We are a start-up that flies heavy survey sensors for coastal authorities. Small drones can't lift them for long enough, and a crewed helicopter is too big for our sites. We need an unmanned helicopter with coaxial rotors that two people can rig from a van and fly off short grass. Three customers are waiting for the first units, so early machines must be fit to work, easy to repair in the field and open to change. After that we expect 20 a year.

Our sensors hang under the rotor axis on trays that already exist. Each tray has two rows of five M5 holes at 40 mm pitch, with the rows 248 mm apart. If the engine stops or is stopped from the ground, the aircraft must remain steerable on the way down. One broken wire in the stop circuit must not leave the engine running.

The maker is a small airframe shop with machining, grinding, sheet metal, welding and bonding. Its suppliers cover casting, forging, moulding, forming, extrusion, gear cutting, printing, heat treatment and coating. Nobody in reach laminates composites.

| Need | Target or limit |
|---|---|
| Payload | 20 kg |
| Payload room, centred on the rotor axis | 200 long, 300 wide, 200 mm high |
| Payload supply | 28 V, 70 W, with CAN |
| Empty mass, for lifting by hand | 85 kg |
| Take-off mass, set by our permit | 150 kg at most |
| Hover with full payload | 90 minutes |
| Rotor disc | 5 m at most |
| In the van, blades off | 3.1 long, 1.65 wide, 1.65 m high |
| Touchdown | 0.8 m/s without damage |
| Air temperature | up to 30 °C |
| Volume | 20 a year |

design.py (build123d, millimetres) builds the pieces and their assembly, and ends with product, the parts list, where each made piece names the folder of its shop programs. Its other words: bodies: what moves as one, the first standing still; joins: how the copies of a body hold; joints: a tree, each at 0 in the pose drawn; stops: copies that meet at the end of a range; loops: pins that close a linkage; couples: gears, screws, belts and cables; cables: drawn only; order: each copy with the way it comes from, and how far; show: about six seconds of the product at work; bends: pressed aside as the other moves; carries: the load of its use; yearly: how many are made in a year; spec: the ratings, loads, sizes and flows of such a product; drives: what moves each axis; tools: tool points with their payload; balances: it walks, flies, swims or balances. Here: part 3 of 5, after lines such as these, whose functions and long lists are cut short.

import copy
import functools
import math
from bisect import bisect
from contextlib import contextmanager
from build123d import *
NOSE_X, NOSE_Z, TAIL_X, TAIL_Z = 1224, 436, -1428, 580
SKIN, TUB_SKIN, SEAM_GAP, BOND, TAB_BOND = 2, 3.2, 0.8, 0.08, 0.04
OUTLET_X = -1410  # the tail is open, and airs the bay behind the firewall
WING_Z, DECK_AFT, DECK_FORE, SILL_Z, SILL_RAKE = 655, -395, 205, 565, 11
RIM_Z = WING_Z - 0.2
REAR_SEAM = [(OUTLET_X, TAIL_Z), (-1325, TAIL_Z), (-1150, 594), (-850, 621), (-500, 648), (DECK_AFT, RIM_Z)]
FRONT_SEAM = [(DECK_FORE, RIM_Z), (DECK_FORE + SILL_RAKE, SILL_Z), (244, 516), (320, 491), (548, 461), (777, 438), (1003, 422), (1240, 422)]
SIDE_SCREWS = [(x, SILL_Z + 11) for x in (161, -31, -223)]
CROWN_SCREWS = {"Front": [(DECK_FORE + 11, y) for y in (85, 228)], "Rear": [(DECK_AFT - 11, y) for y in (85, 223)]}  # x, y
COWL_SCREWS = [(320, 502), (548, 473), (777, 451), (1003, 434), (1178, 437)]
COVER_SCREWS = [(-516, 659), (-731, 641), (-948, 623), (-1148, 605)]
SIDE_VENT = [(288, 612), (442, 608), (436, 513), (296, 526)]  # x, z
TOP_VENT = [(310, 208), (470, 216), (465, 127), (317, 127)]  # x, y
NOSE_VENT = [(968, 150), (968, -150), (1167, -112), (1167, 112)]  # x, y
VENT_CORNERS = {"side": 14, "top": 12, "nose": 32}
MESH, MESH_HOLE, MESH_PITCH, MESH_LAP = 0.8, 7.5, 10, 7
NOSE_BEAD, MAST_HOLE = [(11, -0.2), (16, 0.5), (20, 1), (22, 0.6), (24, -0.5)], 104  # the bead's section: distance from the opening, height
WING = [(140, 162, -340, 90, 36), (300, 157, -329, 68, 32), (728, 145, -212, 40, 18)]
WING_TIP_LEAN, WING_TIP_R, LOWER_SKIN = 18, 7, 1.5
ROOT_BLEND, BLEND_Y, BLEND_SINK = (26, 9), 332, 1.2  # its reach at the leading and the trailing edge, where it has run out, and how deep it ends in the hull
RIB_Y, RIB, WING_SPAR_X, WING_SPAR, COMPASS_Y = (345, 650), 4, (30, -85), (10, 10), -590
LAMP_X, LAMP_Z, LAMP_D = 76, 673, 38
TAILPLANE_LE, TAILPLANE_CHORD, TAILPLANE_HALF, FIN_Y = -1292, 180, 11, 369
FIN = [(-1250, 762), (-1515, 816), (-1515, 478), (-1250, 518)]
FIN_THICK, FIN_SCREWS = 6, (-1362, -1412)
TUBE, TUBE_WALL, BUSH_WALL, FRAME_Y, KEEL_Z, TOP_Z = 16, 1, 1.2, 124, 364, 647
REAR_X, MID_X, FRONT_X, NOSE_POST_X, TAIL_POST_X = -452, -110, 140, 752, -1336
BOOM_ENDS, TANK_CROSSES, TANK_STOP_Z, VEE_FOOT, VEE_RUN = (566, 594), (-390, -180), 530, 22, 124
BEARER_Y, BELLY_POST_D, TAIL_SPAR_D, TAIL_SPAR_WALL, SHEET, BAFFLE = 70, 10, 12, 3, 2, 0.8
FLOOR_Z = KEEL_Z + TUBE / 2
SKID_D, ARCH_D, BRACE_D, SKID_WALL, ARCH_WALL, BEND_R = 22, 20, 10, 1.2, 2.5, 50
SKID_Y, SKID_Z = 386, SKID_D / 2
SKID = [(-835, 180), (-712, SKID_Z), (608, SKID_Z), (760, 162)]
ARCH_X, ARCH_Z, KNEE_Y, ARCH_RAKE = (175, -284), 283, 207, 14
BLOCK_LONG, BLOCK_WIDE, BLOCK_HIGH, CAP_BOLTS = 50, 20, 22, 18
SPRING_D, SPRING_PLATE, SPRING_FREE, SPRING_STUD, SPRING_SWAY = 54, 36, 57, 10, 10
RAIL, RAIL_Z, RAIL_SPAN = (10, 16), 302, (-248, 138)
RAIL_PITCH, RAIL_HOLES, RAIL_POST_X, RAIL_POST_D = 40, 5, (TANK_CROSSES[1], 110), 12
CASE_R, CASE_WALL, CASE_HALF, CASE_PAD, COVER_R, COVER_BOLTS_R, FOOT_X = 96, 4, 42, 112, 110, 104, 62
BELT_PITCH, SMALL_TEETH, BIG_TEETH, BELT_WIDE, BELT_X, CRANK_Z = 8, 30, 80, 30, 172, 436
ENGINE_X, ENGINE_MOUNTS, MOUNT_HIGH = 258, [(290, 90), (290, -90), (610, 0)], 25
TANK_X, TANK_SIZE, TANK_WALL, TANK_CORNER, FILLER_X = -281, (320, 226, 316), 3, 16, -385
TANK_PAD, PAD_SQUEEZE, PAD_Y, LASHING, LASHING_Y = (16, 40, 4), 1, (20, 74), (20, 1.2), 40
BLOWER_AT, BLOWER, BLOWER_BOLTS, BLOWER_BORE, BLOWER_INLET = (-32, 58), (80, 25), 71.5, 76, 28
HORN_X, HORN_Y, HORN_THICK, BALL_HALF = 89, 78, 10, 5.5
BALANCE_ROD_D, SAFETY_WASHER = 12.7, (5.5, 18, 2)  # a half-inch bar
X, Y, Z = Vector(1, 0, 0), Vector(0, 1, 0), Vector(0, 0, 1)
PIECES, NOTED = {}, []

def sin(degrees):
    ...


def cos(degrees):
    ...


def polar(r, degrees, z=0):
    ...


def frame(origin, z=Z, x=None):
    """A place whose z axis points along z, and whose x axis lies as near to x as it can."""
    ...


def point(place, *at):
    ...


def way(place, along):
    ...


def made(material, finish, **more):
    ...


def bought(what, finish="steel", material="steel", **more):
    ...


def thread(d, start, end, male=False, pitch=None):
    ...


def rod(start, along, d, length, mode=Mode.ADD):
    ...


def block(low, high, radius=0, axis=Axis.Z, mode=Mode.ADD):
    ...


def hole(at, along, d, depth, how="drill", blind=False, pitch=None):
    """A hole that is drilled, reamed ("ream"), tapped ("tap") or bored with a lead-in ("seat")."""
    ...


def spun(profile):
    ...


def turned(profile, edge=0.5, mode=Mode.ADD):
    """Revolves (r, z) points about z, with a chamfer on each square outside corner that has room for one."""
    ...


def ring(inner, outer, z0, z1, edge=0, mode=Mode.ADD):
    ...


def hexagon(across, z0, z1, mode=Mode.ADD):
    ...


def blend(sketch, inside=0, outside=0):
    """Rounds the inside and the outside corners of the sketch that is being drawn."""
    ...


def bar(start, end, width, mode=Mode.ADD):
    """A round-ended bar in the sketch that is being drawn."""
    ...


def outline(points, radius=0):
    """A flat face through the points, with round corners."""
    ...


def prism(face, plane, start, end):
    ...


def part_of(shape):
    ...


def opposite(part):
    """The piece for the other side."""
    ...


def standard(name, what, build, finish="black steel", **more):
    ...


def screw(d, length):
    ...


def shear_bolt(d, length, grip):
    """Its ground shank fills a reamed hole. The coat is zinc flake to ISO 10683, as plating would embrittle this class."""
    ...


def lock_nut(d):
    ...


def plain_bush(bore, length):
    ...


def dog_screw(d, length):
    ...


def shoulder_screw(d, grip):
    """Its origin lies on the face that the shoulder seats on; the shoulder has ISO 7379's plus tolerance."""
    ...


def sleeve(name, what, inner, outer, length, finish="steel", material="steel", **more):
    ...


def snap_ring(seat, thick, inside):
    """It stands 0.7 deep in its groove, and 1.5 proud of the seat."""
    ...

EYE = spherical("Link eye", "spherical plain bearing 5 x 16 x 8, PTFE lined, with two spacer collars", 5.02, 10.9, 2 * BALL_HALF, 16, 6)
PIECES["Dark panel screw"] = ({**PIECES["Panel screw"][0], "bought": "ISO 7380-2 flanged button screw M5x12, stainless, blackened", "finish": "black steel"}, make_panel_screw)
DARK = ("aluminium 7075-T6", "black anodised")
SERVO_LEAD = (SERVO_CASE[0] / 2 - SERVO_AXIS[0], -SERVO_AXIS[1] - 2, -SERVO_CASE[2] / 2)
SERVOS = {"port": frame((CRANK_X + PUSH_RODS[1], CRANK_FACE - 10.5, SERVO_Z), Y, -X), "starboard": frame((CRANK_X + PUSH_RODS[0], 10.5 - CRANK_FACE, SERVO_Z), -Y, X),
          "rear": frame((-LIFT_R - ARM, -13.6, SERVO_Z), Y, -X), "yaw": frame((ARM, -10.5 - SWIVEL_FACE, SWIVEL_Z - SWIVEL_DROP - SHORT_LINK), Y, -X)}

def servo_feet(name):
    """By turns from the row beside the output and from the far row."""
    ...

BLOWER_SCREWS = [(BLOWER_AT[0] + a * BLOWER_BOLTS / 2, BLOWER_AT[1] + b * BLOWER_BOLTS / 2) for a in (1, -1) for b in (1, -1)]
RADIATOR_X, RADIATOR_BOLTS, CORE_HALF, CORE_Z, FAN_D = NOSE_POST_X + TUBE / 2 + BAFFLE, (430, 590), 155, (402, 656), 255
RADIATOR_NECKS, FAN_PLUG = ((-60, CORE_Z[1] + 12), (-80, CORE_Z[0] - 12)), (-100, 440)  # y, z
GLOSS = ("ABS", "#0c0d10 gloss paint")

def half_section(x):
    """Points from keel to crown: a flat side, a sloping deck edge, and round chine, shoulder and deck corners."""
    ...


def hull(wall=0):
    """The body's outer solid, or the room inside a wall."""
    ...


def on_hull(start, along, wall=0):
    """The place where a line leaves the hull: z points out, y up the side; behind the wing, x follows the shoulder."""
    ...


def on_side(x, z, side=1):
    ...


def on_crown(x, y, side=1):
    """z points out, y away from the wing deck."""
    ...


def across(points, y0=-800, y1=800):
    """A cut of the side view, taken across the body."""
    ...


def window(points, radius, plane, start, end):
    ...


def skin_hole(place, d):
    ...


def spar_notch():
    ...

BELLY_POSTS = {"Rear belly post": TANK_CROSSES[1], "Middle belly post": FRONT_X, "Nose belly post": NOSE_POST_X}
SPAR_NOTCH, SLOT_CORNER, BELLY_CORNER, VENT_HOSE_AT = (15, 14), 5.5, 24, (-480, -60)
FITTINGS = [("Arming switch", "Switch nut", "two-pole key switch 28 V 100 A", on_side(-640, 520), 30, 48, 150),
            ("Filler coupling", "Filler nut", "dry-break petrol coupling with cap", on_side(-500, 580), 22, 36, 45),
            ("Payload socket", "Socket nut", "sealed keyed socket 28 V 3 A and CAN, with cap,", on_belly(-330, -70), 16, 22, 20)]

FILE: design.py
COVER_SEAM = [(x, z + SEAM_GAP) for x, z in REAR_SEAM]
COWL_SEAM = [(DECK_FORE + SEAM_GAP, 800), *((x + SEAM_GAP, z + SEAM_GAP) for x, z in FRONT_SEAM)]


@made(*GLOSS)
def make_tail_cover():
    with BuildPart() as part:
        add(hull() & across([*COVER_SEAM[:-1], (DECK_AFT - SEAM_GAP, RIM_Z + SEAM_GAP), (DECK_AFT - SEAM_GAP, 800), (OUTLET_X, 800)]))
        add(hull(SKIN), mode=Mode.SUBTRACT)
        spar_notch()
        for side in (1, -1):
            for place in [on_side(*at, side) for at in COVER_SCREWS] + [on_crown(*at, side) for at in CROWN_SCREWS["Rear"]]:
                skin_hole(place, 5.5)
    return part.part


def cowl_body(wall):
    """The hull, with the port half of the bead that borders the nose's mesh."""
    edge = (outline(NOSE_VENT, VENT_CORNERS["nose"]).outer_wire() & Solid.make_box(1500, 300, 2, Plane((0, -3, -1)))).edges()
    path, sections = Wire(edge), []
    for k in range(41):
        spot, along = path @ (k / 40), path % (k / 40)
        place = on_hull(spot + Z * 450, Z)
        normal = way(place, Z)
        out = (along - Z * along.dot(normal) / normal.Z).cross(normal).normalized()
        out *= math.copysign(1, out.dot(spot - path.center(CenterOf.BOUNDING_BOX).project_to_plane(Plane.XZ)))
        top = [on_hull(place.position + out * reach - normal * 30, normal, wall).position + normal * high for reach, high in NOSE_BEAD]
        back = [top[-1], top[-1] - normal * 4, top[0] - normal * 6, top[0]]
        sections.append(Wire([Edge.make_spline(top, parameters=[reach for reach, _ in NOSE_BEAD]), *(Edge.make_line(a, b) for a, b in zip(back, back[1:]))]))
    return hull(wall).fuse(Solid.make_loft(sections))


@made(*GLOSS)
def make_port_cowl():
    with BuildPart() as part:
        add(cowl_body(0) & across([*COWL_SEAM, (COWL_SEAM[-1][0], 800)], BOND))
        add(cowl_body(SKIN), mode=Mode.SUBTRACT)
        window(SIDE_VENT, VENT_CORNERS["side"], Plane.XZ, -400, -200)
        window(TOP_VENT, VENT_CORNERS["top"], Plane.XY, 680, 800)
        window(NOSE_VENT, VENT_CORNERS["nose"], Plane.XY, 470, 800)
        for place in [on_side(*at) for at in COWL_SCREWS] + [on_crown(*at) for at in CROWN_SCREWS["Front"]]:
            skin_hole(place, 5.5)
    return part.part


@made(*GLOSS)
def make_starboard_cowl():
    return opposite(make_port_cowl())


# ---------------------------------------------------------------- wings
# Heights of the section, along the chord from the leading edge. It runs on past the chord plane at both ends
AEROFOIL = [(-0.002, -0.3), (0, 0), (0.012, 0.26), (0.045, 0.53), (0.11, 0.79), (0.2, 0.95), (0.32, 1), (0.47, 0.94), (0.62, 0.79), (0.77, 0.58), (0.89, 0.37), (0.96, 0.2), (1, 0), (1.025, -0.2), (1.04, -0.5)]


def wing_curve(y, up, inset):
    inner, outer = WING[:2] if y < WING[1][0] else WING[1:]
    _, lead, trail, high, deep = (a + (b - a) * (y - inner[0]) / (outer[0] - inner[0]) for a, b in zip(inner, outer))
    curve = Edge.make_spline([Vector(lead - u * (lead - trail), 0, h * (high if up > 0 else deep)) for u, h in AEROFOIL], parameters=list(range(len(AEROFOIL))))
    spots = [k / 28 for k in range(29)]
    surface = curve.geom_adaptor()
    return [Vector(surface.Value(14 * t)) - Y.cross(Vector(surface.DN(14 * t, 1))).normalized() * inset for t in spots]


def wing_section(y, up, inset, lean=0):
    return [Vector(p.X, y - lean * p.Z, WING_Z + up * p.Z) for p in wing_curve(min(y, WING[-1][0] - WING_TIP_R), up, inset)]


@functools.cache
def root_blend(up, wall):
    """Four sections that round the corner between hull and wing, from the hull outward."""
    rows, sections = [], (wing_section(WING[0][0], up, wall), wing_section(WING[1][0], up, wall), wing_section(WING[1][0], up, wall - 1))
    for k, (inner, outer, beside) in enumerate(zip(*sections)):
        span, out = (outer - inner).normalized(), beside - outer
        place = on_hull(inner, span, wall)
        corner, normal = place.position, way(place, Z)
        climb = (out - normal * out.dot(normal)).normalized()
        reach = ROOT_BLEND[0] + (ROOT_BLEND[1] - ROOT_BLEND[0]) * (k / 28) ** 3 + wall * (1 + span.dot(climb))
        foot = on_hull(corner + climb * reach - normal * 40, normal, wall).position - normal * BLEND_SINK
        rows.append([foot * (1 - t) ** 2 + corner * 2 * t * (1 - t) + (corner + span * reach) * t * t for t in (0, 1 / 3, 2 / 3, 1)])
    return [list(section) for section in zip(*rows)]


def wing(up, wall=0, root=WING[0][0]):
    """The port wing's upper (1) or lower (-1) side, as a solid that reaches a little past the chord plane."""
    r = WING_TIP_R - 0.65 * wall
    tip = WING[-1][0] - wall / cos(WING_TIP_LEAN) - r
    sections = [wing_section(root, up, wall), *root_blend(up, wall), wing_section(BLEND_Y, up, wall)]
    sections += [wing_section(tip + r * sin(a), up, wall + r - r * cos(a), sin(WING_TIP_LEAN)) for a in (0, 30, 60, 90)]
    wires = [Wire([Edge.make_spline(points, parameters=list(range(29))), Edge.make_line(points[-1], points[0])]) for points in sections]
    runs = Shell.make_loft(wires[:2], ruled=True), Shell.make_loft(wires[1:5]), Shell.make_loft(wires[4:], ruled=True)
    return Solid(Shell([Face(wires[0]), *(face for run in runs for face in run.faces()), Face(wires[-1])])).fix()


def deck_body(wall, past):
    room = Solid.make_box(DECK_FORE - DECK_AFT + 2 * past, 1600, 200, Plane((DECK_AFT - past, -800, WING_Z - past)))
    return (hull(wall) & room).fuse(wing(1, wall) & room, wing(1, wall).mirror(Plane.XZ) & room)


LAMP_PLACES = [frame((LAMP_X, side * (WING[-1][0] - sin(WING_TIP_LEAN) * (LAMP_Z - WING_Z)), LAMP_Z), (0, side, sin(WING_TIP_LEAN))) for side in (1, -1)]


@made(*GLOSS)
def make_wing_deck():
    with BuildPart() as part:
        add(deck_body(0, 0))
        add(deck_body(SKIN, 1), mode=Mode.SUBTRACT)
        rod((0, 0, 720), Z, MAST_HOLE, 80, Mode.SUBTRACT)
        for place in LAMP_PLACES:
            skin_hole(place, 12)
    return part.part


def blend_edge(share):
    """A line on the lower blend, that share of the way from its second section to its foot."""
    foot, second = root_blend(-1, 0)[:2]
    return [b + (a - b) * share for a, b in zip(foot, second)]


def wing_root():
    """Where the lower skin ends against the hull, in plan."""
    return [(p.X, p.Y) for p in blend_edge(0.15)[2:25]]


@made(*GLOSS)
def make_port_wing_skin():
    root = wing_root()
    with BuildPart() as part:
        add(wing(-1, 0, 260) & prism(outline([(200, root[0][1]), *root, (-380, root[-1][1]), (-380, 800), (200, 800)]), Plane.XY, 500, WING_Z - 2 * BOND))
        add(wing(-1, LOWER_SKIN, 250), mode=Mode.SUBTRACT)
    return part.part


@made(*GLOSS)
def make_starboard_wing_skin():
    return opposite(make_port_wing_skin())


SIDE_PANEL = [(DECK_AFT + SEAM_GAP, WING_Z - SEAM_GAP), (DECK_AFT + SILL_RAKE + SEAM_GAP, SILL_Z + SEAM_GAP), (DECK_FORE + SILL_RAKE - SEAM_GAP, SILL_Z + SEAM_GAP), (DECK_FORE - SEAM_GAP, WING_Z - SEAM_GAP)]


def wing_notch():
    """The wing's root in the side view, with a seam round it."""
    points = [(p.X, p.Z) for p in blend_edge(0.2)]
    return Edge.make_spline(points, parameters=list(range(len(points))))


@made(*GLOSS)
def make_port_side_panel():
    """It opens the gearbox bay, and frees the tub from the wing."""
    notch, edge = wing_notch(), outline(SIDE_PANEL)
    with BuildPart() as part:
        add(hull() & prism(edge.fillet_2d(SLOT_CORNER - SEAM_GAP, edge.vertices().sort_by_distance((*SIDE_PANEL[1], 0))[:1]), Plane.XZ, -400, 0))
        add(hull(SKIN), mode=Mode.SUBTRACT)
        add(prism(Face(Wire([notch, Edge.make_line(notch @ 1, notch @ 0)])), Plane.XZ, -400, 0), mode=Mode.SUBTRACT)
        for at in SIDE_SCREWS:
            skin_hole(on_side(*at), 5.5)
    return part.part


@made(*GLOSS)
def make_starboard_side_panel():
    return opposite(make_port_side_panel())

def wing_rib(y):
    """In the plane of x and z, with a hole for each spar."""
    def side(up, inset):
        pairs = zip(wing_section(WING[1][0], up, inset), wing_section(WING[-1][0] - WING_TIP_R, up, inset, sin(WING_TIP_LEAN)))
        return [(p.X, p.Z - WING_Z) for a, b in pairs for p in [a + (b - a) * ((y + RIB / 2 - a.Y) / (b.Y - a.Y))] if up * (p.Z - WING_Z) > 4]
    upper, lower = side(1, SKIN + BOND), side(-1, LOWER_SKIN + BOND)
    with BuildPart() as part:
        with BuildSketch():
            with BuildLine():
                Spline(*upper)
                Line(upper[-1], lower[-1])
                Spline(*lower[::-1])
                Line(lower[0], upper[0])
            make_face()
            with Locations(*((x, WING_SPAR[1] / 2) for x in WING_SPAR_X)):
                Rectangle(WING_SPAR[0] + 0.3, WING_SPAR[1] + 0.3, mode=Mode.SUBTRACT)
            bar((-55, 10), (0, 10), 20, Mode.SUBTRACT)
            with Locations((LAMP_X, 10)):
                Circle(10, mode=Mode.SUBTRACT)
        extrude(amount=RIB / 2, both=True)
    return part.part


@made("plywood", "plywood")
def make_inner_rib():
    return wing_rib(RIB_Y[0])


@made("plywood", "plywood")
def make_outer_rib():
    return wing_rib(RIB_Y[1])


@made("aluminium 6061-T6", "aluminium")
def make_wing_spar():
    with BuildPart() as part:
        block((-WING_SPAR[0] / 2, -TUBE / 2, 0), (WING_SPAR[0] / 2, RIB_Y[1] + 10 - FRAME_Y, WING_SPAR[1]))
        hole((0, 0, 0), Z, 5, WING_SPAR[1], "tap")
    return part.part


@bought("LED position lamp 28 V 1 W, sealed, with two leads and a screwed bezel", "chrome", "PC", grams=20)
def make_lamp():
    rim, shank = LAMP_D / 2, 6 - BOND
    with BuildPart() as part:
        turned([(0, -12), (shank, -12), (shank, BOND), (rim, BOND), (rim, 2), (rim - 1.5, 3), (10, 3), (9, 8), (5.5, 11.5), (0, 12.5)], 0)
        with Locations(polar(rim - 5, 0, 3), polar(rim - 5, 180, 3)):
            add(spun([(0, 0), (3, 0), (2.4, 1.2), (0, 1.8)]))
    return part.part


@bought("three-axis compass 5 V 20 mA, CAN, potted", "black plastic", "ABS", grams=15)
def make_compass():
    """On a wing's aluminium spar, half a metre from the nearest steel and heavy current."""
    with BuildPart() as part:
        block((-12, -16, 0), (12, 16, 10), 3)
    return part.part


# ---------------------------------------------------------------- tail
@made("PA12", GLOSS[1])
def make_tailplane():
    """Hollow and open at the root; y runs out to the fin. The same piece serves both sides, turned over."""
    def section(inset):
        half, lead, trail = TAILPLANE_HALF - inset, TAILPLANE_LE - 1.5 * inset, TAILPLANE_LE - TAILPLANE_CHORD + 10 * inset
        top = [(lead - u * (lead - trail), h * half) for u, h in AEROFOIL[2:-3]]
        points = [(trail, 1), *top[::-1], (lead, 0), *((x, -z) for x, z in top), (trail, -1)]
        return Face(Wire([Edge.make_spline(points), Edge.make_line(points[-1], points[0])]))
    root = [(x, on_side(x, TAIL_Z).position.Y + 1.5) for x in range(TAILPLANE_LE + 2, TAIL_X + 10, -18)]
    tip = FIN_Y - FIN_THICK / 2
    with BuildPart() as part:
        add(prism(section(0), Plane.XZ, -tip, -100))
        add(prism(section(1.8), Plane.XZ, 3 - tip, -99), mode=Mode.SUBTRACT)
        block((TAIL_POST_X - 8, 100, -TAILPLANE_HALF + 1.2), (TAIL_POST_X + 8, tip - 1, TAILPLANE_HALF - 1.2))
        for x in FIN_SCREWS:
            rod((x, tip - 14, 0), Y, 11.5, 13)
            hole((x, tip, 0), -Y, 6, 14)
        hole((TAIL_POST_X, 100, 0), Y, TAIL_SPAR_D + 0.4, tip - 108)
        add(prism(outline([*root, (-1500, root[-1][1] - 25), (-1500, 0), (root[0][0], 0)]), Plane.XY, -20, 20), mode=Mode.SUBTRACT)
    return part.part


@made(*GLOSS)
def make_fin():
    with BuildPart() as part:
        with BuildSketch():
            add(outline(FIN, 42))
        extrude(amount=FIN_THICK / 2, both=True)
        for x in FIN_SCREWS:
            hole((x, TAIL_Z, FIN_THICK / 2), -Z, 5.5, FIN_THICK)
    return part.part


# ---------------------------------------------------------------- seam tabs and vent meshes
def inside_depth(place, x, y, wall=SKIN):
    """How far above the place's plane the inside of the skin lies, so negative below it."""
    return (on_hull(point(place, x, y, -30), way(place, Z), wall).position - place.position).dot(way(place, Z))


def seam_tab(stations, sides=(1, -1), wide=18, on=on_side, under=TUB_SKIN):
    """Bonded inside the tub or the deck, with an insert for a cover's screw. It follows the skin at each of its stations."""
    def section(x):
        foot, seat = ([Vector(x, y, min(inside_depth(on(*at, side), x, y, wall) for at in stations for side in sides) - TAB_BOND) for y in ys]
                      for wall, ys in ((under, (-30, -25, -20, -14, -7.5)), (SKIN, (-6.5, -3, 0, 4, 9))))
        back = [seat[-1], Vector(x, 9, -SKIN - TAB_THICK), Vector(x, -9, -SKIN - TAB_THICK), foot[2] - Z * 6, foot[0] + Vector(0, 2, -4), foot[0]]
        faces = [Edge.make_spline(face, parameters=[p.Y for p in face]) for face in (foot, seat)]
        return Wire([faces[0], Edge.make_line(foot[-1], seat[0]), faces[1], *(Edge.make_line(a, b) for a, b in zip(back, back[1:]))])
    with BuildPart() as part:
        add(Solid.make_loft([section(x) for x in (-wide / 2, 0, wide / 2)]))
        hole((0, 0, 0), -Z, 6, 20)
    return part.part


TAB_THICK = 9
TABS = {"Cowl tab": COWL_SCREWS[:3], "Cheek tab": COWL_SCREWS[3:4], "Nose tab": COWL_SCREWS[4:], "Side tab": SIDE_SCREWS,
        **{f"{rank} cover tab": [at] for rank, at in zip(("First", "Second", "Third", "Last"), COVER_SCREWS)}}
DECK_TABS = dict(zip(("Crown tab", "Shoulder tab"), zip(*CROWN_SCREWS.values())))


@made("PA12", "black plastic")
def make_side_tab():
    return seam_tab(TABS["Side tab"])


@made("PA12", "black plastic")
def make_crown_tab():
    return seam_tab(DECK_TABS["Crown tab"], on=on_crown, under=SKIN)


@made("PA12", "black plastic")
def make_shoulder_tab():
    return seam_tab(DECK_TABS["Shoulder tab"], on=on_crown, under=SKIN)


@made("PA12", "black plastic")
def make_cowl_tab():
    return seam_tab(TABS["Cowl tab"], wide=27)


@made("PA12", "black plastic")
def make_port_cheek_tab():
    return seam_tab(TABS["Cheek tab"], (1,))


@made("PA12", "black plastic")
def make_starboard_cheek_tab():
    return seam_tab(TABS["Cheek tab"], (-1,))


@made("PA12", "black plastic")
def make_port_nose_tab():
    return seam_tab(TABS["Nose tab"], (1,))


@made("PA12", "black plastic")
def make_starboard_nose_tab():
    return seam_tab(TABS["Nose tab"], (-1,))


@made("PA12", "black plastic")
def make_first_cover_tab():
    return seam_tab(TABS["First cover tab"])


@made("PA12", "black plastic")
def make_second_cover_tab():
    return seam_tab(TABS["Second cover tab"])


@made("PA12", "black plastic")
def make_third_cover_tab():
    return seam_tab(TABS["Third cover tab"])


@made("PA12", "black plastic")
def make_last_cover_tab():
    return seam_tab(TABS["Last cover tab"])


@functools.cache
def vent(name):
    """A mesh's place, its outline there, and the radius that it is rolled to about x."""
    rays, radius = {"side": ([((x, 0, z), Y) for x, z in SIDE_VENT], math.inf), "top": ([((x, y, 600), Z) for x, y in TOP_VENT], 215), "nose": ([((x, y, 450), Z) for x, y in NOSE_VENT], 960)}[name]
    a, b, c, d = corners = [on_hull(*ray, SKIN).position for ray in rays]
    normal = (c - a).cross(d - b)
    place = frame((a + b + c + d) / 4, normal * math.copysign(1, normal.dot(rays[0][1])), X)
    flat = [(p.X + math.copysign(MESH_LAP, p.X), p.Y + math.copysign(MESH_LAP, p.Y)) for p in (point(place.inverse(), corner) for corner in corners)]
    rim = outline(flat, VENT_CORNERS[name] + 5)
    spots = [rim.outer_wire() @ (k / 48) for k in range(48)]
    gaps = [(p.X, inside_depth(place, p.X, p.Y) + p.Y * math.tan(math.asin(p.Y / radius) / 2)) for p in spots]
    lean = max((k / 2000 for k in range(-60, 61)), key=lambda slope: min(gap - slope * x for x, gap in gaps))
    return place * Pos(0, 0, min(gap - lean * x for x, gap in gaps) - BOND) * Rot(0, -math.degrees(lean), 0), rim, radius


def mesh_holes(rim):
    """Centres of the holes, in rows that are staggered."""
    edge = rim.outer_wire().offset_2d(-MESH_LAP - 1).positions([k / 40 for k in range(41)])
    spots = [Vector((i + j % 2 / 2) * MESH_PITCH, j * MESH_PITCH * cos(30)) for j in range(-20, 21) for i in range(-15, 16)]
    return [p for p in spots if len({(b - a).cross(p - a).Z > 0 for a, b in zip(edge, edge[1:])}) == 1]


def vent_mesh(name):
    _, rim, radius = vent(name)
    normals = [(p.X, Vector(0, math.sin(p.Y / radius), math.cos(p.Y / radius))) for p in mesh_holes(rim)]
    with BuildPart() as part:
        add(prism(rim, Plane.XY, -40, 5))
        rod((-200, 0, -radius), X, 2 * radius, 400, Mode.INTERSECT)
        rod((-200, 0, -radius), X, 2 * (radius - MESH), 400, Mode.SUBTRACT)
        drills = [Solid.make_cylinder(MESH_HOLE / 2, 2, Plane(Vector(x, 0, -radius) + n * (radius - 1.4), X, n)) for x, n in normals]
    return Part(part.solid().cut(*drills).solids())


MESH_METAL = ("aluminium 5052-H32", "#9aa09f paint")


@made(*MESH_METAL)
def make_nose_mesh():
    return vent_mesh("nose")


@made(*MESH_METAL)
def make_port_side_mesh():
    _, rim, _ = vent("side")
    with BuildPart() as part:
        extrude(Face(rim.outer_wire(), [Wire.make_circle(MESH_HOLE / 2, Plane(p)) for p in mesh_holes(rim)]), amount=MESH, dir=-Z, clean=False)
    return part.part


@made(*MESH_METAL)
def make_starboard_side_mesh():
    return opposite(make_port_side_mesh())


@made(*MESH_METAL)
def make_port_top_mesh():
    return vent_mesh("top")


@made(*MESH_METAL)
def make_starboard_top_mesh():
    return opposite(make_port_top_mesh())


# ---------------------------------------------------------------- frame
STEEL = ("structural steel S355", "black paint")
HALF = TUBE / 2
FRAME_AFT, FRAME_FORE, CROSS_LONG = REAR_X - HALF, NOSE_POST_X + HALF, 2 * FRAME_Y - TUBE
FIREWALL_BOLTS, FLOOR_BOLTS, TRAY_BOLTS, TRAY_SPAN, PUCK_AT = (450, 550), (-40, 80), (120, 670), (100, 690), 790
BEARER_FEET = servo_feet("yaw")[::2]


# Where a bolt passes through a tube, a bush is welded in: each tube's (place along it, bolt size)
BUSHES = {"Keel tube": [*((x, 8) for x in ARCH_X), *((x, 4) for x in FLOOR_BOLTS)],
          "Top tube": [(FOOT_X, 8), (-FOOT_X, 8), *((x, 5) for x in WING_SPAR_X)],
          "Firewall post": [(z, 4) for z in FIREWALL_BOLTS], "Radiator post": [(z, 5) for z in RADIATOR_BOLTS], "Lower boom": [(-s, 4) for s in TRAY_BOLTS],
          "Stay post": [(CRANK_Z, 5)], "Engine cross": [(y, 6) for _, y in ENGINE_MOUNTS], "Antenna cross": [(20, 4), (-20, 4)], "Servo bearer": [(p.X, 4) for p in BEARER_FEET]}


def bush_holes(name):
    return [(x, Z, size + 3.1) for x, size in BUSHES.get(name, ())]


def frame_bush(size):
    with BuildPart() as part:
        ring(size + 3 - 2 * BUSH_WALL, size + 3, -HALF, HALF)
    return part.part


@made(*STEEL)
def make_bush_4():
    return frame_bush(4)


@made(*STEEL)
def make_bush_5():
    return frame_bush(5)


@made(*STEEL)
def make_bush_6():
    return frame_bush(6)


@made(*STEEL)
def make_bush_8():
    return frame_bush(8)


def box_tube(start, end, holes=(), mitre=0):
    """Square tube along x; holes are (x, axis, diameter) through both walls. With a mitre both ends lean that far."""
    lean = HALF * math.tan(math.radians(mitre))
    with BuildPart() as part:
        with BuildSketch(Plane.YZ.offset(start - TUBE)):
            RectangleRounded(TUBE, TUBE, 2 * TUBE_WALL)
            RectangleRounded(TUBE - 2 * TUBE_WALL, TUBE - 2 * TUBE_WALL, TUBE_WALL, mode=Mode.SUBTRACT)
        extrude(amount=end - start + 2 * TUBE)
        add(prism(outline([(start - 2 * lean, -TUBE), (end - 2 * lean, -TUBE), (end + 2 * lean, TUBE), (start + 2 * lean, TUBE)]), Plane.XZ, -TUBE, TUBE), mode=Mode.INTERSECT)
        for x, axis, d in holes:
            hole(X * x + axis * HALF, -axis, d, TUBE)
    NOTED.append({"how": "saw", "from": start, "to": end, "mitre": mitre})
    return part.part


@made(*STEEL)
def make_keel_tube():
    return box_tube(FRAME_AFT, FRAME_FORE, bush_holes("Keel tube"))


@made(*STEEL)
def make_top_tube():
    return box_tube(FRAME_AFT, FRAME_FORE, bush_holes("Top tube"))


def post(holes=()):
    return box_tube(KEEL_Z + HALF, TOP_Z - HALF, holes)


@made(*STEEL)
def make_post():
    return post()


@made(*STEEL)
def make_firewall_post():
    return post(bush_holes("Firewall post"))


@made(*STEEL)
def make_stay_post():
    return post(bush_holes("Stay post"))


@made(*STEEL)
def make_radiator_post():
    return post(bush_holes("Radiator post"))


@made(*STEEL)
def make_tail_post():
    return box_tube(BOOM_ENDS[0] - 12, BOOM_ENDS[1] + 12, [(TAIL_Z, Y, TAIL_SPAR_D + 0.1)])


def cross_tube(holes=()):
    return box_tube(-CROSS_LONG / 2, CROSS_LONG / 2, holes)


@made(*STEEL)
def make_cross_tube():
    return cross_tube()


@made(*STEEL)
def make_engine_cross():
    return cross_tube(bush_holes("Engine cross"))


@made(*STEEL)
def make_antenna_cross():
    return cross_tube(bush_holes("Antenna cross"))


@made(*STEEL)
def make_servo_bearer():
    """Lies under the floor tray between two cross tubes, and takes the yaw rod's force from its servo into the frame."""
    return box_tube(MID_X + HALF, FRONT_X - HALF, bush_holes("Servo bearer"))


# Sloping tubes, each from (x, z) to (x, z) between the faces of two posts
LOW, HIGH = KEEL_Z + 22, TOP_Z - 22
STRUTS = {"Lower boom": ((TAIL_POST_X + HALF, BOOM_ENDS[0]), (FRAME_AFT, LOW)), "Upper boom": ((TAIL_POST_X + HALF, BOOM_ENDS[1]), (FRAME_AFT, HIGH)),
          "Gearbox brace": ((MID_X + HALF, LOW), (FRONT_X - HALF, HIGH)), "Engine brace": ((FRONT_X + HALF, HIGH), (NOSE_POST_X - HALF, LOW))}


VEE_RISE = TOP_Z - HALF - FLOOR_Z
VEE_LEAN = math.degrees(math.atan2(VEE_RUN, VEE_RISE))


def strut_place(name, y=0):
    """Its origin is the forward end; the tube runs back from there."""
    (x0, z0), (x1, z1) = STRUTS[name]
    return Pos(x1, y, z1) * Rot(0, -math.degrees(math.atan2(z1 - z0, x1 - x0)), 0)


def strut(name):
    (x0, z0), (x1, z1) = STRUTS[name]
    return box_tube(-math.hypot(x1 - x0, z1 - z0), 0, bush_holes(name), math.degrees(math.atan2(z1 - z0, x1 - x0)))


@made(*STEEL)
def make_lower_boom():
    return strut("Lower boom")


@made(*STEEL)
def make_upper_boom():
    return strut("Upper boom")


@made(*STEEL)
def make_tank_brace():
    """From the keel tube to the top tube. Two make a V over each rear skid spring, and lead its push to the posts."""
    return box_tube(-math.hypot(VEE_RUN, VEE_RISE), 0, mitre=VEE_LEAN)


@made(*STEEL)
def make_gearbox_brace():
    return strut("Gearbox brace")


@made(*STEEL)
def make_engine_brace():
    return strut("Engine brace")


GUSSET, GUSSET_WEB, GUSSET_FOOT = 1.5, 14, 20


@made(*STEEL)
def make_gusset():
    """Braces the frame across, just ahead of the gearbox. Its x is the craft's y, its y the craft's z."""
    post_face = FRAME_Y - HALF
    corners = [(GUSSET_FOOT, FLOOR_Z), (post_face, FLOOR_Z), (post_face, HIGH), (post_face - 5, HIGH), (GUSSET_FOOT, FLOOR_Z + 5)]
    with BuildPart() as part:
        with BuildSketch():
            add(outline(corners))
            add(outline([(GUSSET_FOOT + 18, FLOOR_Z + GUSSET_WEB), (post_face - GUSSET_WEB, FLOOR_Z + GUSSET_WEB), (post_face - GUSSET_WEB, HIGH - 65)], 8), mode=Mode.SUBTRACT)
        extrude(amount=GUSSET / 2, both=True)
    return part.part


@made(*STEEL)
def make_tail_spar():
    with BuildPart() as part:
        ring(TAIL_SPAR_D - 2 * TAIL_SPAR_WALL, TAIL_SPAR_D, 12 - FIN_Y, FIN_Y - 12)
    return part.part


def belly_post(x):
    """Hangs under a cross tube, and takes a screw through the belly."""
    floor = max(on_hull((x + a, BEARER_Y + b, KEEL_Z), -Z, TUB_SKIN).position.Z for a, b in ((5, 0), (-5, 0), (0, 5), (4, 4), (-4, 4)))
    length = math.floor(10 * (KEEL_Z - HALF - floor)) / 10
    with BuildPart() as part:
        rod((0, 0, -length), Z, BELLY_POST_D, length)
        hole((0, 0, -length), Z, 5, min(12, length - 5), "tap", blind=True)
    return part.part


@made(*STEEL)
def make_rear_belly_post():
    return belly_post(BELLY_POSTS["Rear belly post"])


@made(*STEEL)
def make_middle_belly_post():
    return belly_post(BELLY_POSTS["Middle belly post"])


@made(*STEEL)
def make_nose_belly_post():
    return belly_post(BELLY_POSTS["Nose belly post"])


@made(*STEEL)
def make_rail_post():
    """Hangs under a keel tube, so that the payload rides with the frame and not on the skids."""
    length = KEEL_Z - HALF - RAIL_Z - RAIL[1] / 2
    with BuildPart() as part:
        rod((0, 0, -length), Z, RAIL_POST_D, length)
        hole((0, 0, -length), Z, 5, 16, "tap", blind=True)
    return part.part


# ---------------------------------------------------------------- skids
# The frame stands on four rubber springs. They put its rocking and bouncing at 1.5 to 6.5 Hz and leave the mast's first mode at 15 Hz, both well off the rotors' 11 Hz.
# They take a touchdown at 1 m/s in 25 of stroke, at under 5 g; beyond that the skids bend before the frame does
def bent_tube(points, d, wall):
    with BuildPart() as part:
        with BuildLine() as path:
            FilletPolyline(*points, radius=BEND_R)
        with BuildSketch(Plane(origin=points[0], z_dir=Vector(points[1]) - Vector(points[0]))):
            Circle(d / 2)
            Circle(d / 2 - wall, mode=Mode.SUBTRACT)
        sweep(path=path.line)
    NOTED.append({"how": "bend", "points": [tuple(Vector(p)) for p in points], "d": d, "wall": wall})
    return part.part


def cope(at, along, d, reach):
    """Notches a tube's end to sit on another tube."""
    hole(Vector(at) - Vector(along).normalized() * reach, along, d, 2 * reach, "cope")


@made(*STEEL)
def make_skid():
    return bent_tube([(x, 0, z) for x, z in SKID], SKID_D, SKID_WALL)


ARCH_DROP = ARCH_Z - SKID_Z
ARCH = [Vector(ARCH_DROP * math.tan(math.radians(ARCH_RAKE)), SKID_Y, -ARCH_DROP), Vector(0, KNEE_Y, 0)]  # foot and knee
LEG = ARCH[1] - ARCH[0]


@made("alloy steel 42CrMo4", STEEL[1])
def make_arch():
    """About the middle of its top; the legs rake toward +x. It is hardened and tempered with the welded skids."""
    with BuildPart() as part:
        half = [ARCH[0] + LEG.normalized() * 6.5, ARCH[1]]
        add(bent_tube([*half, *(Vector(p.X, -p.Y, p.Z) for p in half[::-1])], ARCH_D, ARCH_WALL))
        for side in (1, -1):
            cope((ARCH[0].X, side * SKID_Y, ARCH[0].Z), X, SKID_D, 20)
    return part.part


# Each brace: its two ends on the port side of an arch, with the way and the diameter of the tube that it meets there
BRACES = {"Foot brace": ((ARCH[0] - X * 136, X, SKID_D), (ARCH[0] + LEG * 0.42, LEG, ARCH_D)), "Knee brace": ((Vector(0, 45, 0), Y, ARCH_D), (ARCH[0] + LEG * 0.66, LEG, ARCH_D))}


def brace_place(name, side=1):
    (a, along, _), (b, _, _) = ([Vector(p.X, side * p.Y, p.Z) if isinstance(p, Vector) else p for p in end] for end in BRACES[name])
    return frame(a, b - a, along)


def brace(name):
    back = brace_place(name).inverse()
    with BuildPart() as part:
        ring(BRACE_D - 2, BRACE_D, 0, (BRACES[name][1][0] - BRACES[name][0][0]).length)
        for at, along, d in BRACES[name]:
            cope(point(back, at), way(back, along.normalized()), d, 40)
    return part_of(part.part)


@made(*STEEL)
def make_foot_brace():
    return brace("Foot brace")


@made(*STEEL)
def make_knee_brace():
    return brace("Knee brace")


SPRING_HIGH = KEEL_Z - HALF - ARCH_Z - BLOCK_HIGH


@bought(f"hollow rubber spring {SPRING_D} x {SPRING_FREE} free, loss factor 0.2, 40 N/mm rising to 2 kN at 25, 12 N/mm in shear, with bonded plates, M8 stud and M8 inside", "black rubber", "rubber NR", grams=120,
        threads=[thread(8, (0, 0, 0), (0, 0, -SPRING_STUD), True), thread(8, (0, 0, SPRING_HIGH), (0, 0, SPRING_HIGH - SPRING_STUD))])
def make_skid_spring():
    """As it stands under the empty craft."""
    plate, top = SPRING_PLATE / 2, SPRING_HIGH
    with BuildPart() as part:
        with BuildSketch(Plane.XZ):
            with BuildLine():
                Polyline((plate, 2), (plate, 0), (4, 0), (4, -SPRING_STUD), (0, -SPRING_STUD), (0, top - SPRING_STUD), (4, top - SPRING_STUD), (4, top), (plate, top), (plate, top - 2))
                ThreePointArc((plate, top - 2), (SPRING_D / 2, top / 2), (plate, 2))
            make_face()
        revolve(axis=Axis.Z)
    return part.part


@made(*DARK)
def make_skid_block():
    """About the arch's axis; the spring's stud is screwed into its top."""
    with BuildPart() as part:
        with BuildSketch() as side:
            add(outline([(-BLOCK_LONG / 2, 0.5), (BLOCK_LONG / 2, 0.5), (BLOCK_LONG / 2, 16), (SPRING_PLATE / 2 + 1, BLOCK_HIGH), (-SPRING_PLATE / 2 - 1, BLOCK_HIGH), (-BLOCK_LONG / 2, 16)]))
            blend(side, outside=1.5)
            Circle(ARCH_D / 2, mode=Mode.SUBTRACT)
        extrude(amount=BLOCK_WIDE / 2, both=True)
        hole((0, BLOCK_HIGH, 0), -Y, 8, BLOCK_HIGH - ARCH_D / 2 + 1, "tap")
        for side in (1, -1):
            hole((side * CAP_BOLTS, 0.5, 0), Y, 5, 13, "tap", blind=True)
    return part.part


@made(*DARK)
def make_payload_rail():
    """Under the belly, between the arches. Its row of M5 holes is centred on the mast"""
    wide, high = RAIL
    with BuildPart() as part:
        block((RAIL_SPAN[0], -wide / 2, -high / 2), (RAIL_SPAN[1], wide / 2, high / 2))
        for x in RAIL_POST_X:
            hole((x, 0, -high / 2), Z, 5.3, high)
        for k in range(RAIL_HOLES):
            hole(((k - (RAIL_HOLES - 1) / 2) * RAIL_PITCH, 0, -high / 2), Z, 5, high, "tap")
    return part.part


CAP_SEAT = 8


@made(*DARK)
def make_skid_cap():
    with BuildPart() as part:
        with BuildSketch() as side:
            Circle(ARCH_D / 2 + 4)
            Rectangle(BLOCK_LONG, 2 * CAP_SEAT)
            Circle(ARCH_D / 2, mode=Mode.SUBTRACT)
            with Locations((0, 19.5)):
                Rectangle(60, 40, mode=Mode.SUBTRACT)
            fillet(side.vertices().filter_by(lambda v: abs(v.X) < 15 and abs(v.Y + CAP_SEAT) < 0.01), 3.2)
        extrude(amount=BLOCK_WIDE / 2, both=True)
        for x in (CAP_BOLTS, -CAP_BOLTS):
            hole((x, -CAP_SEAT, 0), Y, 5.5, CAP_SEAT - 0.5)
    return part.part


# ---------------------------------------------------------------- trays and tank
def panel(low, high, thick, holes, windows=(), corner=4):
    """A flat sheet; holes are (x, y, diameter), windows (x0, y0, x1, y1)."""
    with BuildPart() as part:
        block((*low, 0), (*high, thick), corner)
        for x0, y0, x1, y1 in windows:
            block((x0, y0, -1), (x1, y1, thick + 1), 6, mode=Mode.SUBTRACT)
        for x, y, d in holes:
            hole((x, y, thick), -Z, d, thick)
    return part.part


# Bought boxes: name, what it is, place on its tray, size, grams
UNITS = {"Regulator": ("generator regulator and charger 28 V 600 W, with starter relay, four studs and a bus outlet fused at 40 A", (-175, 66), (84, 70, 32), 280),
         "Engine controller": ("engine control unit 28 V 4.8 A, CAN: ignition, injection, and outputs for pump and fuel valve that are live only while the crank turns", (-315, 60), (110, 80, 30), 280),
         "Autopilot": ("autopilot 5 V 1 A with two damped inertial units, barometer, CAN and eight servo outputs", (-315, -60), (96, 64, 34), 190),
         "Termination receiver": ("flight termination receiver 28 V 0.05 A with antenna, and a contact that is closed only while it has power and no stop command", (-470, 60), (70, 56, 22), 70),
         "Radio": ("data link radio 28 V 0.4 A with antenna", (-470, -60), (84, 56, 24), 130),
         "Battery": ("lithium-ion battery 7S5P 25.9 V 17 Ah with protection circuit, thermistor and an outlet fused at 80 A", (-600, 0), (150, 190, 72), 2900),
         "Fuel pump": ("petrol pump 28 V 1.5 A, 3 bar, with filter and regulator", (54, 70), (80, 44, 44), 320),
         "Satellite receiver": ("GNSS receiver 5 V 0.2 A, CAN", (0, 0), (56, 56, 18), 70)}
STUDS, STUD_HIGH = {"battery plus": (-14, 12), "battery minus": (-14, -12), "starter plus": (14, 12), "starter minus": (14, -12)}, 8
TRAY_UNITS, TRAY_THICK, UNIT_FOOT = list(UNITS)[:6], 1.5, 3
BOARD_AT, BOARD_SIZE, BOARD_THICK, BOARD_CORNER, BOARD_LIFT = (-172, -54), (130, 110), 1.6, 4, 8
SOCKETS = {"port servo": (54, -38), "starboard servo": (54, -22), "rear servo": (54, -6), "yaw servo": (54, 10), "fan": (54, 24), "payload": (54, 37), "autopilot": (-54, -30), "radio": (-54, -12),
           "stop": (-54, 2), "key": (-32, 4.5), "engine": (-54, 20), "blower": (-54, 36), "battery": (16, 45), "port lamp": (-12, -35), "starboard lamp": (12, -35)}
BOARD_HOLES = [(a * (BOARD_SIZE[0] / 2 - 5), b * (BOARD_SIZE[1] / 2 - 5)) for a in (1, 0, -1) for b in (1, -1)]


def unit_screws(name):
    long, wide, _ = UNITS[name][2]
    if name == "Satellite receiver":
        return [(0, 20), (0, -20)]
    return [(a * (long / 2 - 8), b * (wide / 2 - 8)) for a in (1, -1) for b in (1, -1) if a == b or name == "Battery"]


def unit(name):
    """A box with keyed sockets on its forward face. On the tray it has feet at its corners, elsewhere tapped holes below."""
    long, wide, high = UNITS[name][2]
    socket = min(max(wide / 2 - 16, 13), 19)
    with BuildPart() as part:
        block((-long / 2, -wide / 2, 0), (long / 2, wide / 2, high), 6)
        chamfer(part.faces().sort_by(Axis.Z)[-1].edges(), 2)
        block((long / 2, -socket, high / 2 - 6), (long / 2 + 7, socket, high / 2 + 6), 2, Axis.X)
        for x, y in STUDS.values() if name == "Regulator" else ():
            rod((x, y, high), Z, 10, STUD_HIGH)
        for x, y in unit_screws(name):
            rod((x, y, 0), Z, 4.5 if name in TRAY_UNITS else 4, 10, Mode.SUBTRACT)
            if name in TRAY_UNITS:
                corner = Vector(x + math.copysign(8, x), y + math.copysign(8, y))
                block(corner + Vector(-14, -14, UNIT_FOOT), corner + Vector(14, 14, high), 4, mode=Mode.SUBTRACT)
    return part.part


for unit_name, (unit_what, _, _, unit_grams) in UNITS.items():
    standard(unit_name, unit_what, functools.partial(unit, unit_name), "#2a4d8f plastic" if unit_name == "Battery" else "dark grey anodised", material="aluminium", grams=unit_grams,
             threads=[thread(4, (x, y, 0), (x, y, 10)) for x, y in unit_screws(unit_name) if unit_name not in TRAY_UNITS])


def unit_holes(name):
    return [(UNITS[name][1][0] + x, UNITS[name][1][1] + y) for x, y in unit_screws(name)]


@made("aluminium 5052-H32", "aluminium")
def make_avionics_tray():
    holes = [(-s, y, 4.5) for s in TRAY_BOLTS for y in (FRAME_Y, -FRAME_Y)] + [(*p, 5.4) for name in TRAY_UNITS for p in unit_holes(name)]
    return panel((-TRAY_SPAN[1], -FRAME_Y - HALF), (-TRAY_SPAN[0], FRAME_Y + HALF), TRAY_THICK, holes + [(BOARD_AT[0] + x, BOARD_AT[1] + y, 3.4) for x, y in BOARD_HOLES],
                 [(-650, -70, -550, 70), (-515, -24, -380, 24), (-365, -18, -260, 10), (-350, 36, -280, 84), (-345, -76, -285, -44), (-420, 40, -380, 104), (-420, -104, -380, -40),
                  (-220, -90, -124, -18), (-198, 46, -152, 86)])


@made("aluminium 5052-H32", "aluminium")
def make_floor_tray():
    holes = [(x, y) for x in FLOOR_BOLTS for y in (FRAME_Y, -FRAME_Y)] + unit_holes("Fuel pump") + BLOWER_SCREWS + [(p.X, p.Y) for p in servo_feet("yaw")]
    return panel((MID_X + 32, -FRAME_Y - HALF), (FLOOR_BOLTS[1] + 20, FRAME_Y + HALF), SHEET, [(x, y, 4.5) for x, y in holes] + [(*tuple(point(SERVOS["yaw"], SERVO_LEAD))[:2], 14), (*BLOWER_AT, BLOWER_BORE)],
                 [(-68, -114, 90, -58), (-6, -15, 46, 10), (-68, -48, -16, 10), (56, -48, 90, 40), (34, 54, 74, 106)])


def bulkhead(x, inset):
    """The hull's section. Its x is the craft's y, its y the craft's z."""
    half = [Vector(p.Y, p.Z) for p in half_section(x)]
    edge = half + [Vector(-p.X, p.Y) for p in half[-2:0:-1]]
    face = Face(Wire([Edge.make_spline([p + Z.cross(b - a).normalized() * inset for a, p, b in zip(edge[-1:] + edge, edge, edge[1:] + edge[:1])], periodic=True)]))
    return face if face.normal_at().Z > 0 else -face


# Three lapped sheets part the engine bay from tank and electrics, from keel to crown and out to the wing ribs. A bead of fire sealant closes their edges; it isn't drawn
FIREWALL_X, FIREWALL_THICK, FIREWALL_SPAN, FIREWALL_LAP, GROMMET_D, GROMMET_Y, GROMMET_Z = MID_X - HALF, 0.4, (328, 724), 12, 36, 90, 400
SIDE_GROMMETS, LAP_BOLTS = {"low": (175, 440), "high": (190, 690)}, [(40, FIREWALL_SPAN[0] + FIREWALL_LAP), (40, FIREWALL_SPAN[1] - FIREWALL_LAP)]


@made("stainless steel 304", "stainless steel")
def make_firewall():
    """The middle sheet. Its x is the craft's y, its y the craft's z."""
    holes = [(side * y, z, d) for side in (1, -1) for y, z, d in [(GROMMET_Y, GROMMET_Z, GROMMET_D), *((*at, 4.5) for at in LAP_BOLTS)]]
    return panel((HALF - FRAME_Y + 0.5, FIREWALL_SPAN[0]), (FRAME_Y - HALF - 0.5, FIREWALL_SPAN[1]), FIREWALL_THICK, holes)


@made("stainless steel 304", "stainless steel")
def make_firewall_side():
    """Slides in from its side, with slots for the frame's tubes."""
    def cut(y, z0, z1):
        add(outline([(-400, z0), (y, z0), (y, z1), (-400, z1)]), mode=Mode.SUBTRACT)
    keel, play, rib = KEEL_Z - HALF, 0.4, RIB_Y[0] - RIB / 2 - 1
    with BuildPart() as part:
        with BuildSketch():
            add(bulkhead(FIREWALL_X, TUB_SKIN + 1.3))
            add(outline([(150, WING_Z - 24), (rib, WING_Z - 23), (rib, WING_Z + 51), (150, WING_Z + 70)], 3))
            cut(play, 0, 800)
            cut(FRAME_Y - HALF - FIREWALL_LAP, keel - play, FIREWALL_SPAN[1] - 2 * FIREWALL_LAP)
            for z0, z1 in ((keel - play, FLOOR_Z + play), (HIGH - 13, TOP_Z + HALF + play)):
                cut(FRAME_Y + HALF + play, z0, z1)
            with Locations((GROMMET_Y, GROMMET_Z)):
                Circle(GROMMET_D / 2 + 4, mode=Mode.SUBTRACT)
        extrude(amount=FIREWALL_THICK, dir=Z)
        for y, z, d in [*((*at, GROMMET_D) for at in SIDE_GROMMETS.values()), *((*at, 4.5) for at in LAP_BOLTS), *((FRAME_Y, z, 4.5) for z in FIREWALL_BOLTS)]:
            hole((y, z, FIREWALL_THICK), -Z, d, FIREWALL_THICK)
    return part.part


def baffle_windows():
    """From y to y: between the radiator's posts, and beside them."""
    return [(-CORE_HALF, -FRAME_Y - HALF - 2), (HALF + 2 - FRAME_Y, FRAME_Y - HALF - 2), (FRAME_Y + HALF + 2, CORE_HALF)]


@made("aluminium 5052-H32", "aluminium")
def make_air_baffle():
    """Closes the hull round the radiator, so that the fan draws through the nose."""
    with BuildPart() as part:
        extrude(bulkhead(RADIATOR_X, TUB_SKIN + 2.5), amount=BAFFLE, dir=Z)
        for y0, y1 in baffle_windows():
            block((y0, CORE_Z[0] + 4, -1), (y1, TOP_Z - HALF - 1, 2), 6, mode=Mode.SUBTRACT)
        for y, z, d in [*((y, z, 5.5) for y in (FRAME_Y, -FRAME_Y) for z in RADIATOR_BOLTS), *((*neck, 24) for neck in RADIATOR_NECKS)]:
            hole((y, z, BAFFLE), -Z, d, BAFFLE)
    return part.part


@bought("fireproof silicone grommet for a hole of 36, bore 28", "black rubber", "silicone")
def make_grommet():
    with BuildPart() as part:
        turned([(14, -2), (18, -2), (18.8, 0), (18, 0), (18, FIREWALL_THICK), (21, FIREWALL_THICK), (21, FIREWALL_THICK + 2), (14, FIREWALL_THICK + 2)], 0)
    return part.part


TANK_FOOT = FLOOR_Z + TANK_PAD[2] - PAD_SQUEEZE
TANK_TOP, TANK_DRAFT, NECK_D, NECK_HIGH = TANK_FOOT + TANK_SIZE[2], 1, 44, 22


def tank_body(inset=0):
    """It parts at y = 0; its lower edges are cut away for the cables."""
    long, wide, high = TANK_SIZE
    with BuildPart() as part:
        with BuildSketch(Plane.XZ):
            Rectangle(long - 2 * inset, high - 2 * inset)
        extrude(amount=wide / 2 - inset, both=True, taper=TANK_DRAFT)
        chamfer(part.edges().filter_by(Axis.X).filter_by(lambda e: e.center().Z < 0 and abs(e.center().Y) > 50), 68 - 0.6 * inset)
        fillet(part.edges().filter_by(lambda e: abs(e.center().Y) > 1), TANK_CORNER - inset)
        neck, flare = NECK_D / 2 - inset, 6 - 0.4 * inset
        add(Pos(FILLER_X - TANK_X, 0, high / 2) * spun([(0, flare - 14), (neck + 14, flare - 14), (neck, flare), (neck, NECK_HIGH - inset), (0, NECK_HIGH - inset)]))
    return Pos(TANK_X, 0, TANK_FOOT + high / 2) * part.solid()


@made("HDPE", "#e8e6da plastic")
def make_tank():
    with BuildPart() as part:
        add(tank_body())
        add(tank_body(TANK_WALL), mode=Mode.SUBTRACT)
        hole((FILLER_X, 0, TANK_TOP + NECK_HIGH), -Z, 32, TANK_WALL + 1)
    return part.part


PLUG_BARBS, PLUG_PORT, VALVE_LONG = {"filler": (Y, 10), "vent": (-Y, 5)}, Vector(26, 0, 8), 54


@bought("expanding tank plug 32 with felt pick-up and its port M10, and barbs for filler and a roll-over vent", "black rubber", "rubber NBR", grams=70, threads=[thread(10, PLUG_PORT, PLUG_PORT - X * 10)])
def make_tank_plug():
    with BuildPart() as part:
        turned([(0, -300), (3, -300), (3, -16), (16.3, -16), (16.3, 0), (22, 0), (22, 16), (0, 16)])
        for along, d in PLUG_BARBS.values():
            rod(Z * PLUG_PORT.Z, along, d, 34)
        rod(PLUG_PORT, -X, 14, PLUG_PORT.X)
        rod(PLUG_PORT, -X, 10, 10, Mode.SUBTRACT)
    return part.part

@bought("solenoid petrol valve, shut without current, 28 V 0.3 A, M10 with barb 6 and keyed socket", "brass", "brass", grams=85, threads=[thread(10, (0, 0, 0), (0, 0, -10), True)])
def make_fuel_valve():
    """Screwed straight into the tank's plug, above the petrol: no hose can siphon while the engine stands."""
    with BuildPart() as part:
        turned([(0, -10), (5, -10), (5, 5), (11, 5), (11, VALVE_LONG - 14), (3, VALVE_LONG - 14), (3, VALVE_LONG), (0, VALVE_LONG)])
        hexagon(14, 0, 5)
        rod(Z * VALVE_SOCKET.Z, X, 10, VALVE_SOCKET.X)
    return part.part


VALVE_SOCKET = Vector(18, 0, 28)


@bought("rubber strip {} x {} x {}, petrol-proof".format(*TANK_PAD), "black rubber", "rubber NBR")
def make_tank_pad():
    wide, long, thick = TANK_PAD
    with BuildPart() as part:
        block((-wide / 2, -long / 2, 0), (wide / 2, long / 2, thick))
    return part.part


@bought(f"polyester webbing strap {LASHING[0]} wide, 2.5 kN, with cam buckle", "black plastic", "fabric", grams=50, flexible=True)
def make_tank_strap():
    """Round the tank and the two cross tubes under it. The buckle draws it tight on any tank, and again once that has swollen."""
    (wide, thick), (long, _, high) = LASHING, TANK_SIZE
    inset = TANK_CORNER + (LASHING_Y - wide / 2) * math.tan(math.radians(TANK_DRAFT))
    aft, fore, low, top = TANK_X - long / 2 + inset, TANK_X + long / 2 - inset, TANK_FOOT + inset, TANK_TOP - inset
    under = KEEL_Z - HALF + TANK_CORNER
    corners = outline([(fore, top), (aft, top), (aft, low), (TANK_CROSSES[0] - HALF + 2, under), (TANK_CROSSES[1] + HALF - 2, under), (fore, low)]).outer_wire()
    with BuildPart() as part:
        with BuildSketch(Plane.XZ):
            add(Face(corners.offset_2d(TANK_CORNER + thick), [corners.offset_2d(TANK_CORNER + 0.02)]))
        extrude(amount=wide / 2, both=True)
        block((fore - 60, -wide / 2 - 3, top + TANK_CORNER + thick / 2), (fore - 28, wide / 2 + 3, top + TANK_CORNER + 10), 3, Axis.Y)
    return part.part


@made("FR4", "green")
def make_power_board():
    return panel((-BOARD_SIZE[0] / 2, -BOARD_SIZE[1] / 2), (BOARD_SIZE[0] / 2, BOARD_SIZE[1] / 2), BOARD_THICK, [(x, y, 3.2) for x, y in BOARD_HOLES], corner=BOARD_CORNER)


@bought("hexagon spacer M3 x 8, tapped through", "brass", "brass", threads=[thread(3, (0, 0, 0), (0, 0, BOARD_LIFT))])
def make_board_spacer():
    with BuildPart() as part:
        hexagon(5.5, 0, BOARD_LIFT)
        rod((0, 0, 0), Z, 3, BOARD_LIFT, Mode.SUBTRACT)
    return part.part


def skin_fitting(name, nut, what, d, length, grams):
    """A unit that stands in a hole of the tub, and its nut."""
    def make_fitting():
        with BuildPart() as part:
            turned([(0, -length), (d / 2 - 1, -length), (d / 2 - 1, -14), (d / 2, -14), (d / 2, 0), (d / 2 + 3, 0), (d / 2 + 2, 3), (0, 3)], 0)
            block((-1, -5, 1), (1, 5, 3), mode=Mode.SUBTRACT)
        return part.part

    def make_nut():
        with BuildPart() as part:
            hexagon(d + 4, -4, 0)
            rod((0, 0, -4), Z, d, 4, Mode.SUBTRACT)
        return part.part
    what = f"{what} for a hole of {d}, with its nut"
    return (standard(name, what, make_fitting, "chrome", material="zinc", grams=grams, threads=[thread(d, (0, 0, 0), (0, 0, -14), True, 1.5)]),
            standard(nut, what, make_nut, "zinc steel", material="steel", threads=[thread(d, (0, 0, 0), (0, 0, -4), False, 1.5)]))


# ---------------------------------------------------------------- putting it together
PLACES, BODIES, JOINS, JOINTS, LOOPS, STOPS, BENDS, STEPS = {}, {"frame": []}, [], [], [], [], [], [[]]
SIDES = (1, -1)


def numbers(vector):
    return [round(v, 4) + 0.0 for v in Vector(vector)]


def copy_of(name, place, body="frame"):
    PLACES.setdefault(name, []).append(place)
    BODIES.setdefault(body, []).append(f"{name}-{len(PLACES[name])}")
    return BODIES[body][-1]


def step(copies, come, travel):
    """They come in along a direction, or by a list of moves that is given from their place outward."""
    how = {"path": [numbers(move) for move in come]} if isinstance(come, list) else {"from": numbers(Vector(come).normalized()), "travel": travel}
    STEPS[-1].append({"put": copies, **(how if STEPS[-1] else {})})


def put(name, place, body="frame", come=None, travel=60, **joined):
    """One copy in one step; glue=, weld=, press= or clamp= name what it is joined to."""
    label = copy_of(name, place, body)
    step([label], way(place, Z) if come is None else come, travel)
    JOINS.extend([label, other, how] for how, others in joined.items() for other in ([others] if isinstance(others, str) else others))
    return label


def put_pair(names, place, bodies, come=None, travel=60, seats=(None, None)):
    """The two parts of a bought unit, each pressed into its seat."""
    labels = [copy_of(name, place, body) for name, body in zip(names, bodies)]
    step(labels, way(place, Z) if come is None else come, travel)
    JOINS.extend([label, seat, "press"] for label, seat in zip(labels, seats) if seat)
    return labels


@contextmanager
def group(come, travel=60):
    """What is put inside is built on the bench, and goes in as one."""
    STEPS.append([])
    yield
    steps = STEPS.pop()
    name = steps[0].get("group") or steps[0]["put"][0]
    STEPS[-1].append({"group": f"{name} set", "steps": steps})
    first = len(STEPS[-1]) == 1
    step([f"@{name} set"], come, travel)
    if first:
        STEPS[-1][-1] = {"put": STEPS[-1][-1]["put"]}


def fasten(name, seats, out, body="frame", travel=50, aside=0):
    """Screws or nuts in one step; with aside, each is first brought in from its own side of the frame."""
    if not aside:
        return step([copy_of(name, frame(seat, out), body) for seat in seats], out, travel)
    for seat in seats:
        step([copy_of(name, frame(seat, out), body)], [Vector(out) * travel, Y * math.copysign(aside, Vector(seat).Y)], 0)


def bolt(d, length, seats, out, grip, body="frame", aside=0):
    """On the rotors every bolt is in shear."""
    fasten(screw(d, length) if body == "frame" else shear_bolt(d, length, grip), seats, out, body, length + 2)
    fasten(lock_nut(d), [Vector(seat) - Vector(out) * grip for seat in seats], -Vector(out), body, length - grip + 2, aside)


def joint(name, kind, on, at, axis, **more):
    JOINTS.append({"name": name, "type": kind, "on": on, "moves": name, "at": numbers(at), "axis": numbers(axis), **more})


def close_loop(first, second, at, axis=None):
    LOOPS.append({"between": [first, second], "at": numbers(at), **({"type": "ball"} if axis is None else {"axis": numbers(axis)})})


def pivot(seat, out, grip, body, come=None, d=6):
    put(shoulder_screw(d, grip), frame(seat, out), body, come, 20)


def bush_in(link, place, thick, body, eyes=(0,), bore=6):
    for x in eyes:
        put(plain_bush(bore, thick), place * Pos(x, 0, -thick / 2), body, travel=12, press=link)


def put_lever(name, place, body, come, thick, eyes=(0,), bore=6, travel=60):
    """A lever or push rod, with a bush pressed into each plain eye."""
    with group(come, travel):
        bush_in(put(name, place, body), place, thick, body, eyes, bore)


def dog(size, length, tip, angle, z, body):
    fasten(dog_screw(size, length), [polar(tip + length, angle, z)], polar(1, angle), body, length + 4)


def snap(seat, thick, inside, place, z, body, come):
    put(snap_ring(seat, thick, inside), place * Pos(0, 0, z + 0.05), body, come, 12)


def ball_screws(ends):
    """Under each head lies a washer that is wider than the eye: a link whose ball or race gives way stays on its screw."""
    washer = sleeve("Safety washer", "large washer ISO 7094 M5, {} x {} x {}".format(*SAFETY_WASHER), *SAFETY_WASHER, "zinc steel")
    for centre, out, body in ends:
        fasten(washer, [centre + out * BALL_HALF], out, body, 10)
        fasten(screw(5, 20), [centre + out * (BALL_HALF + SAFETY_WASHER[2])], out, body, 22)
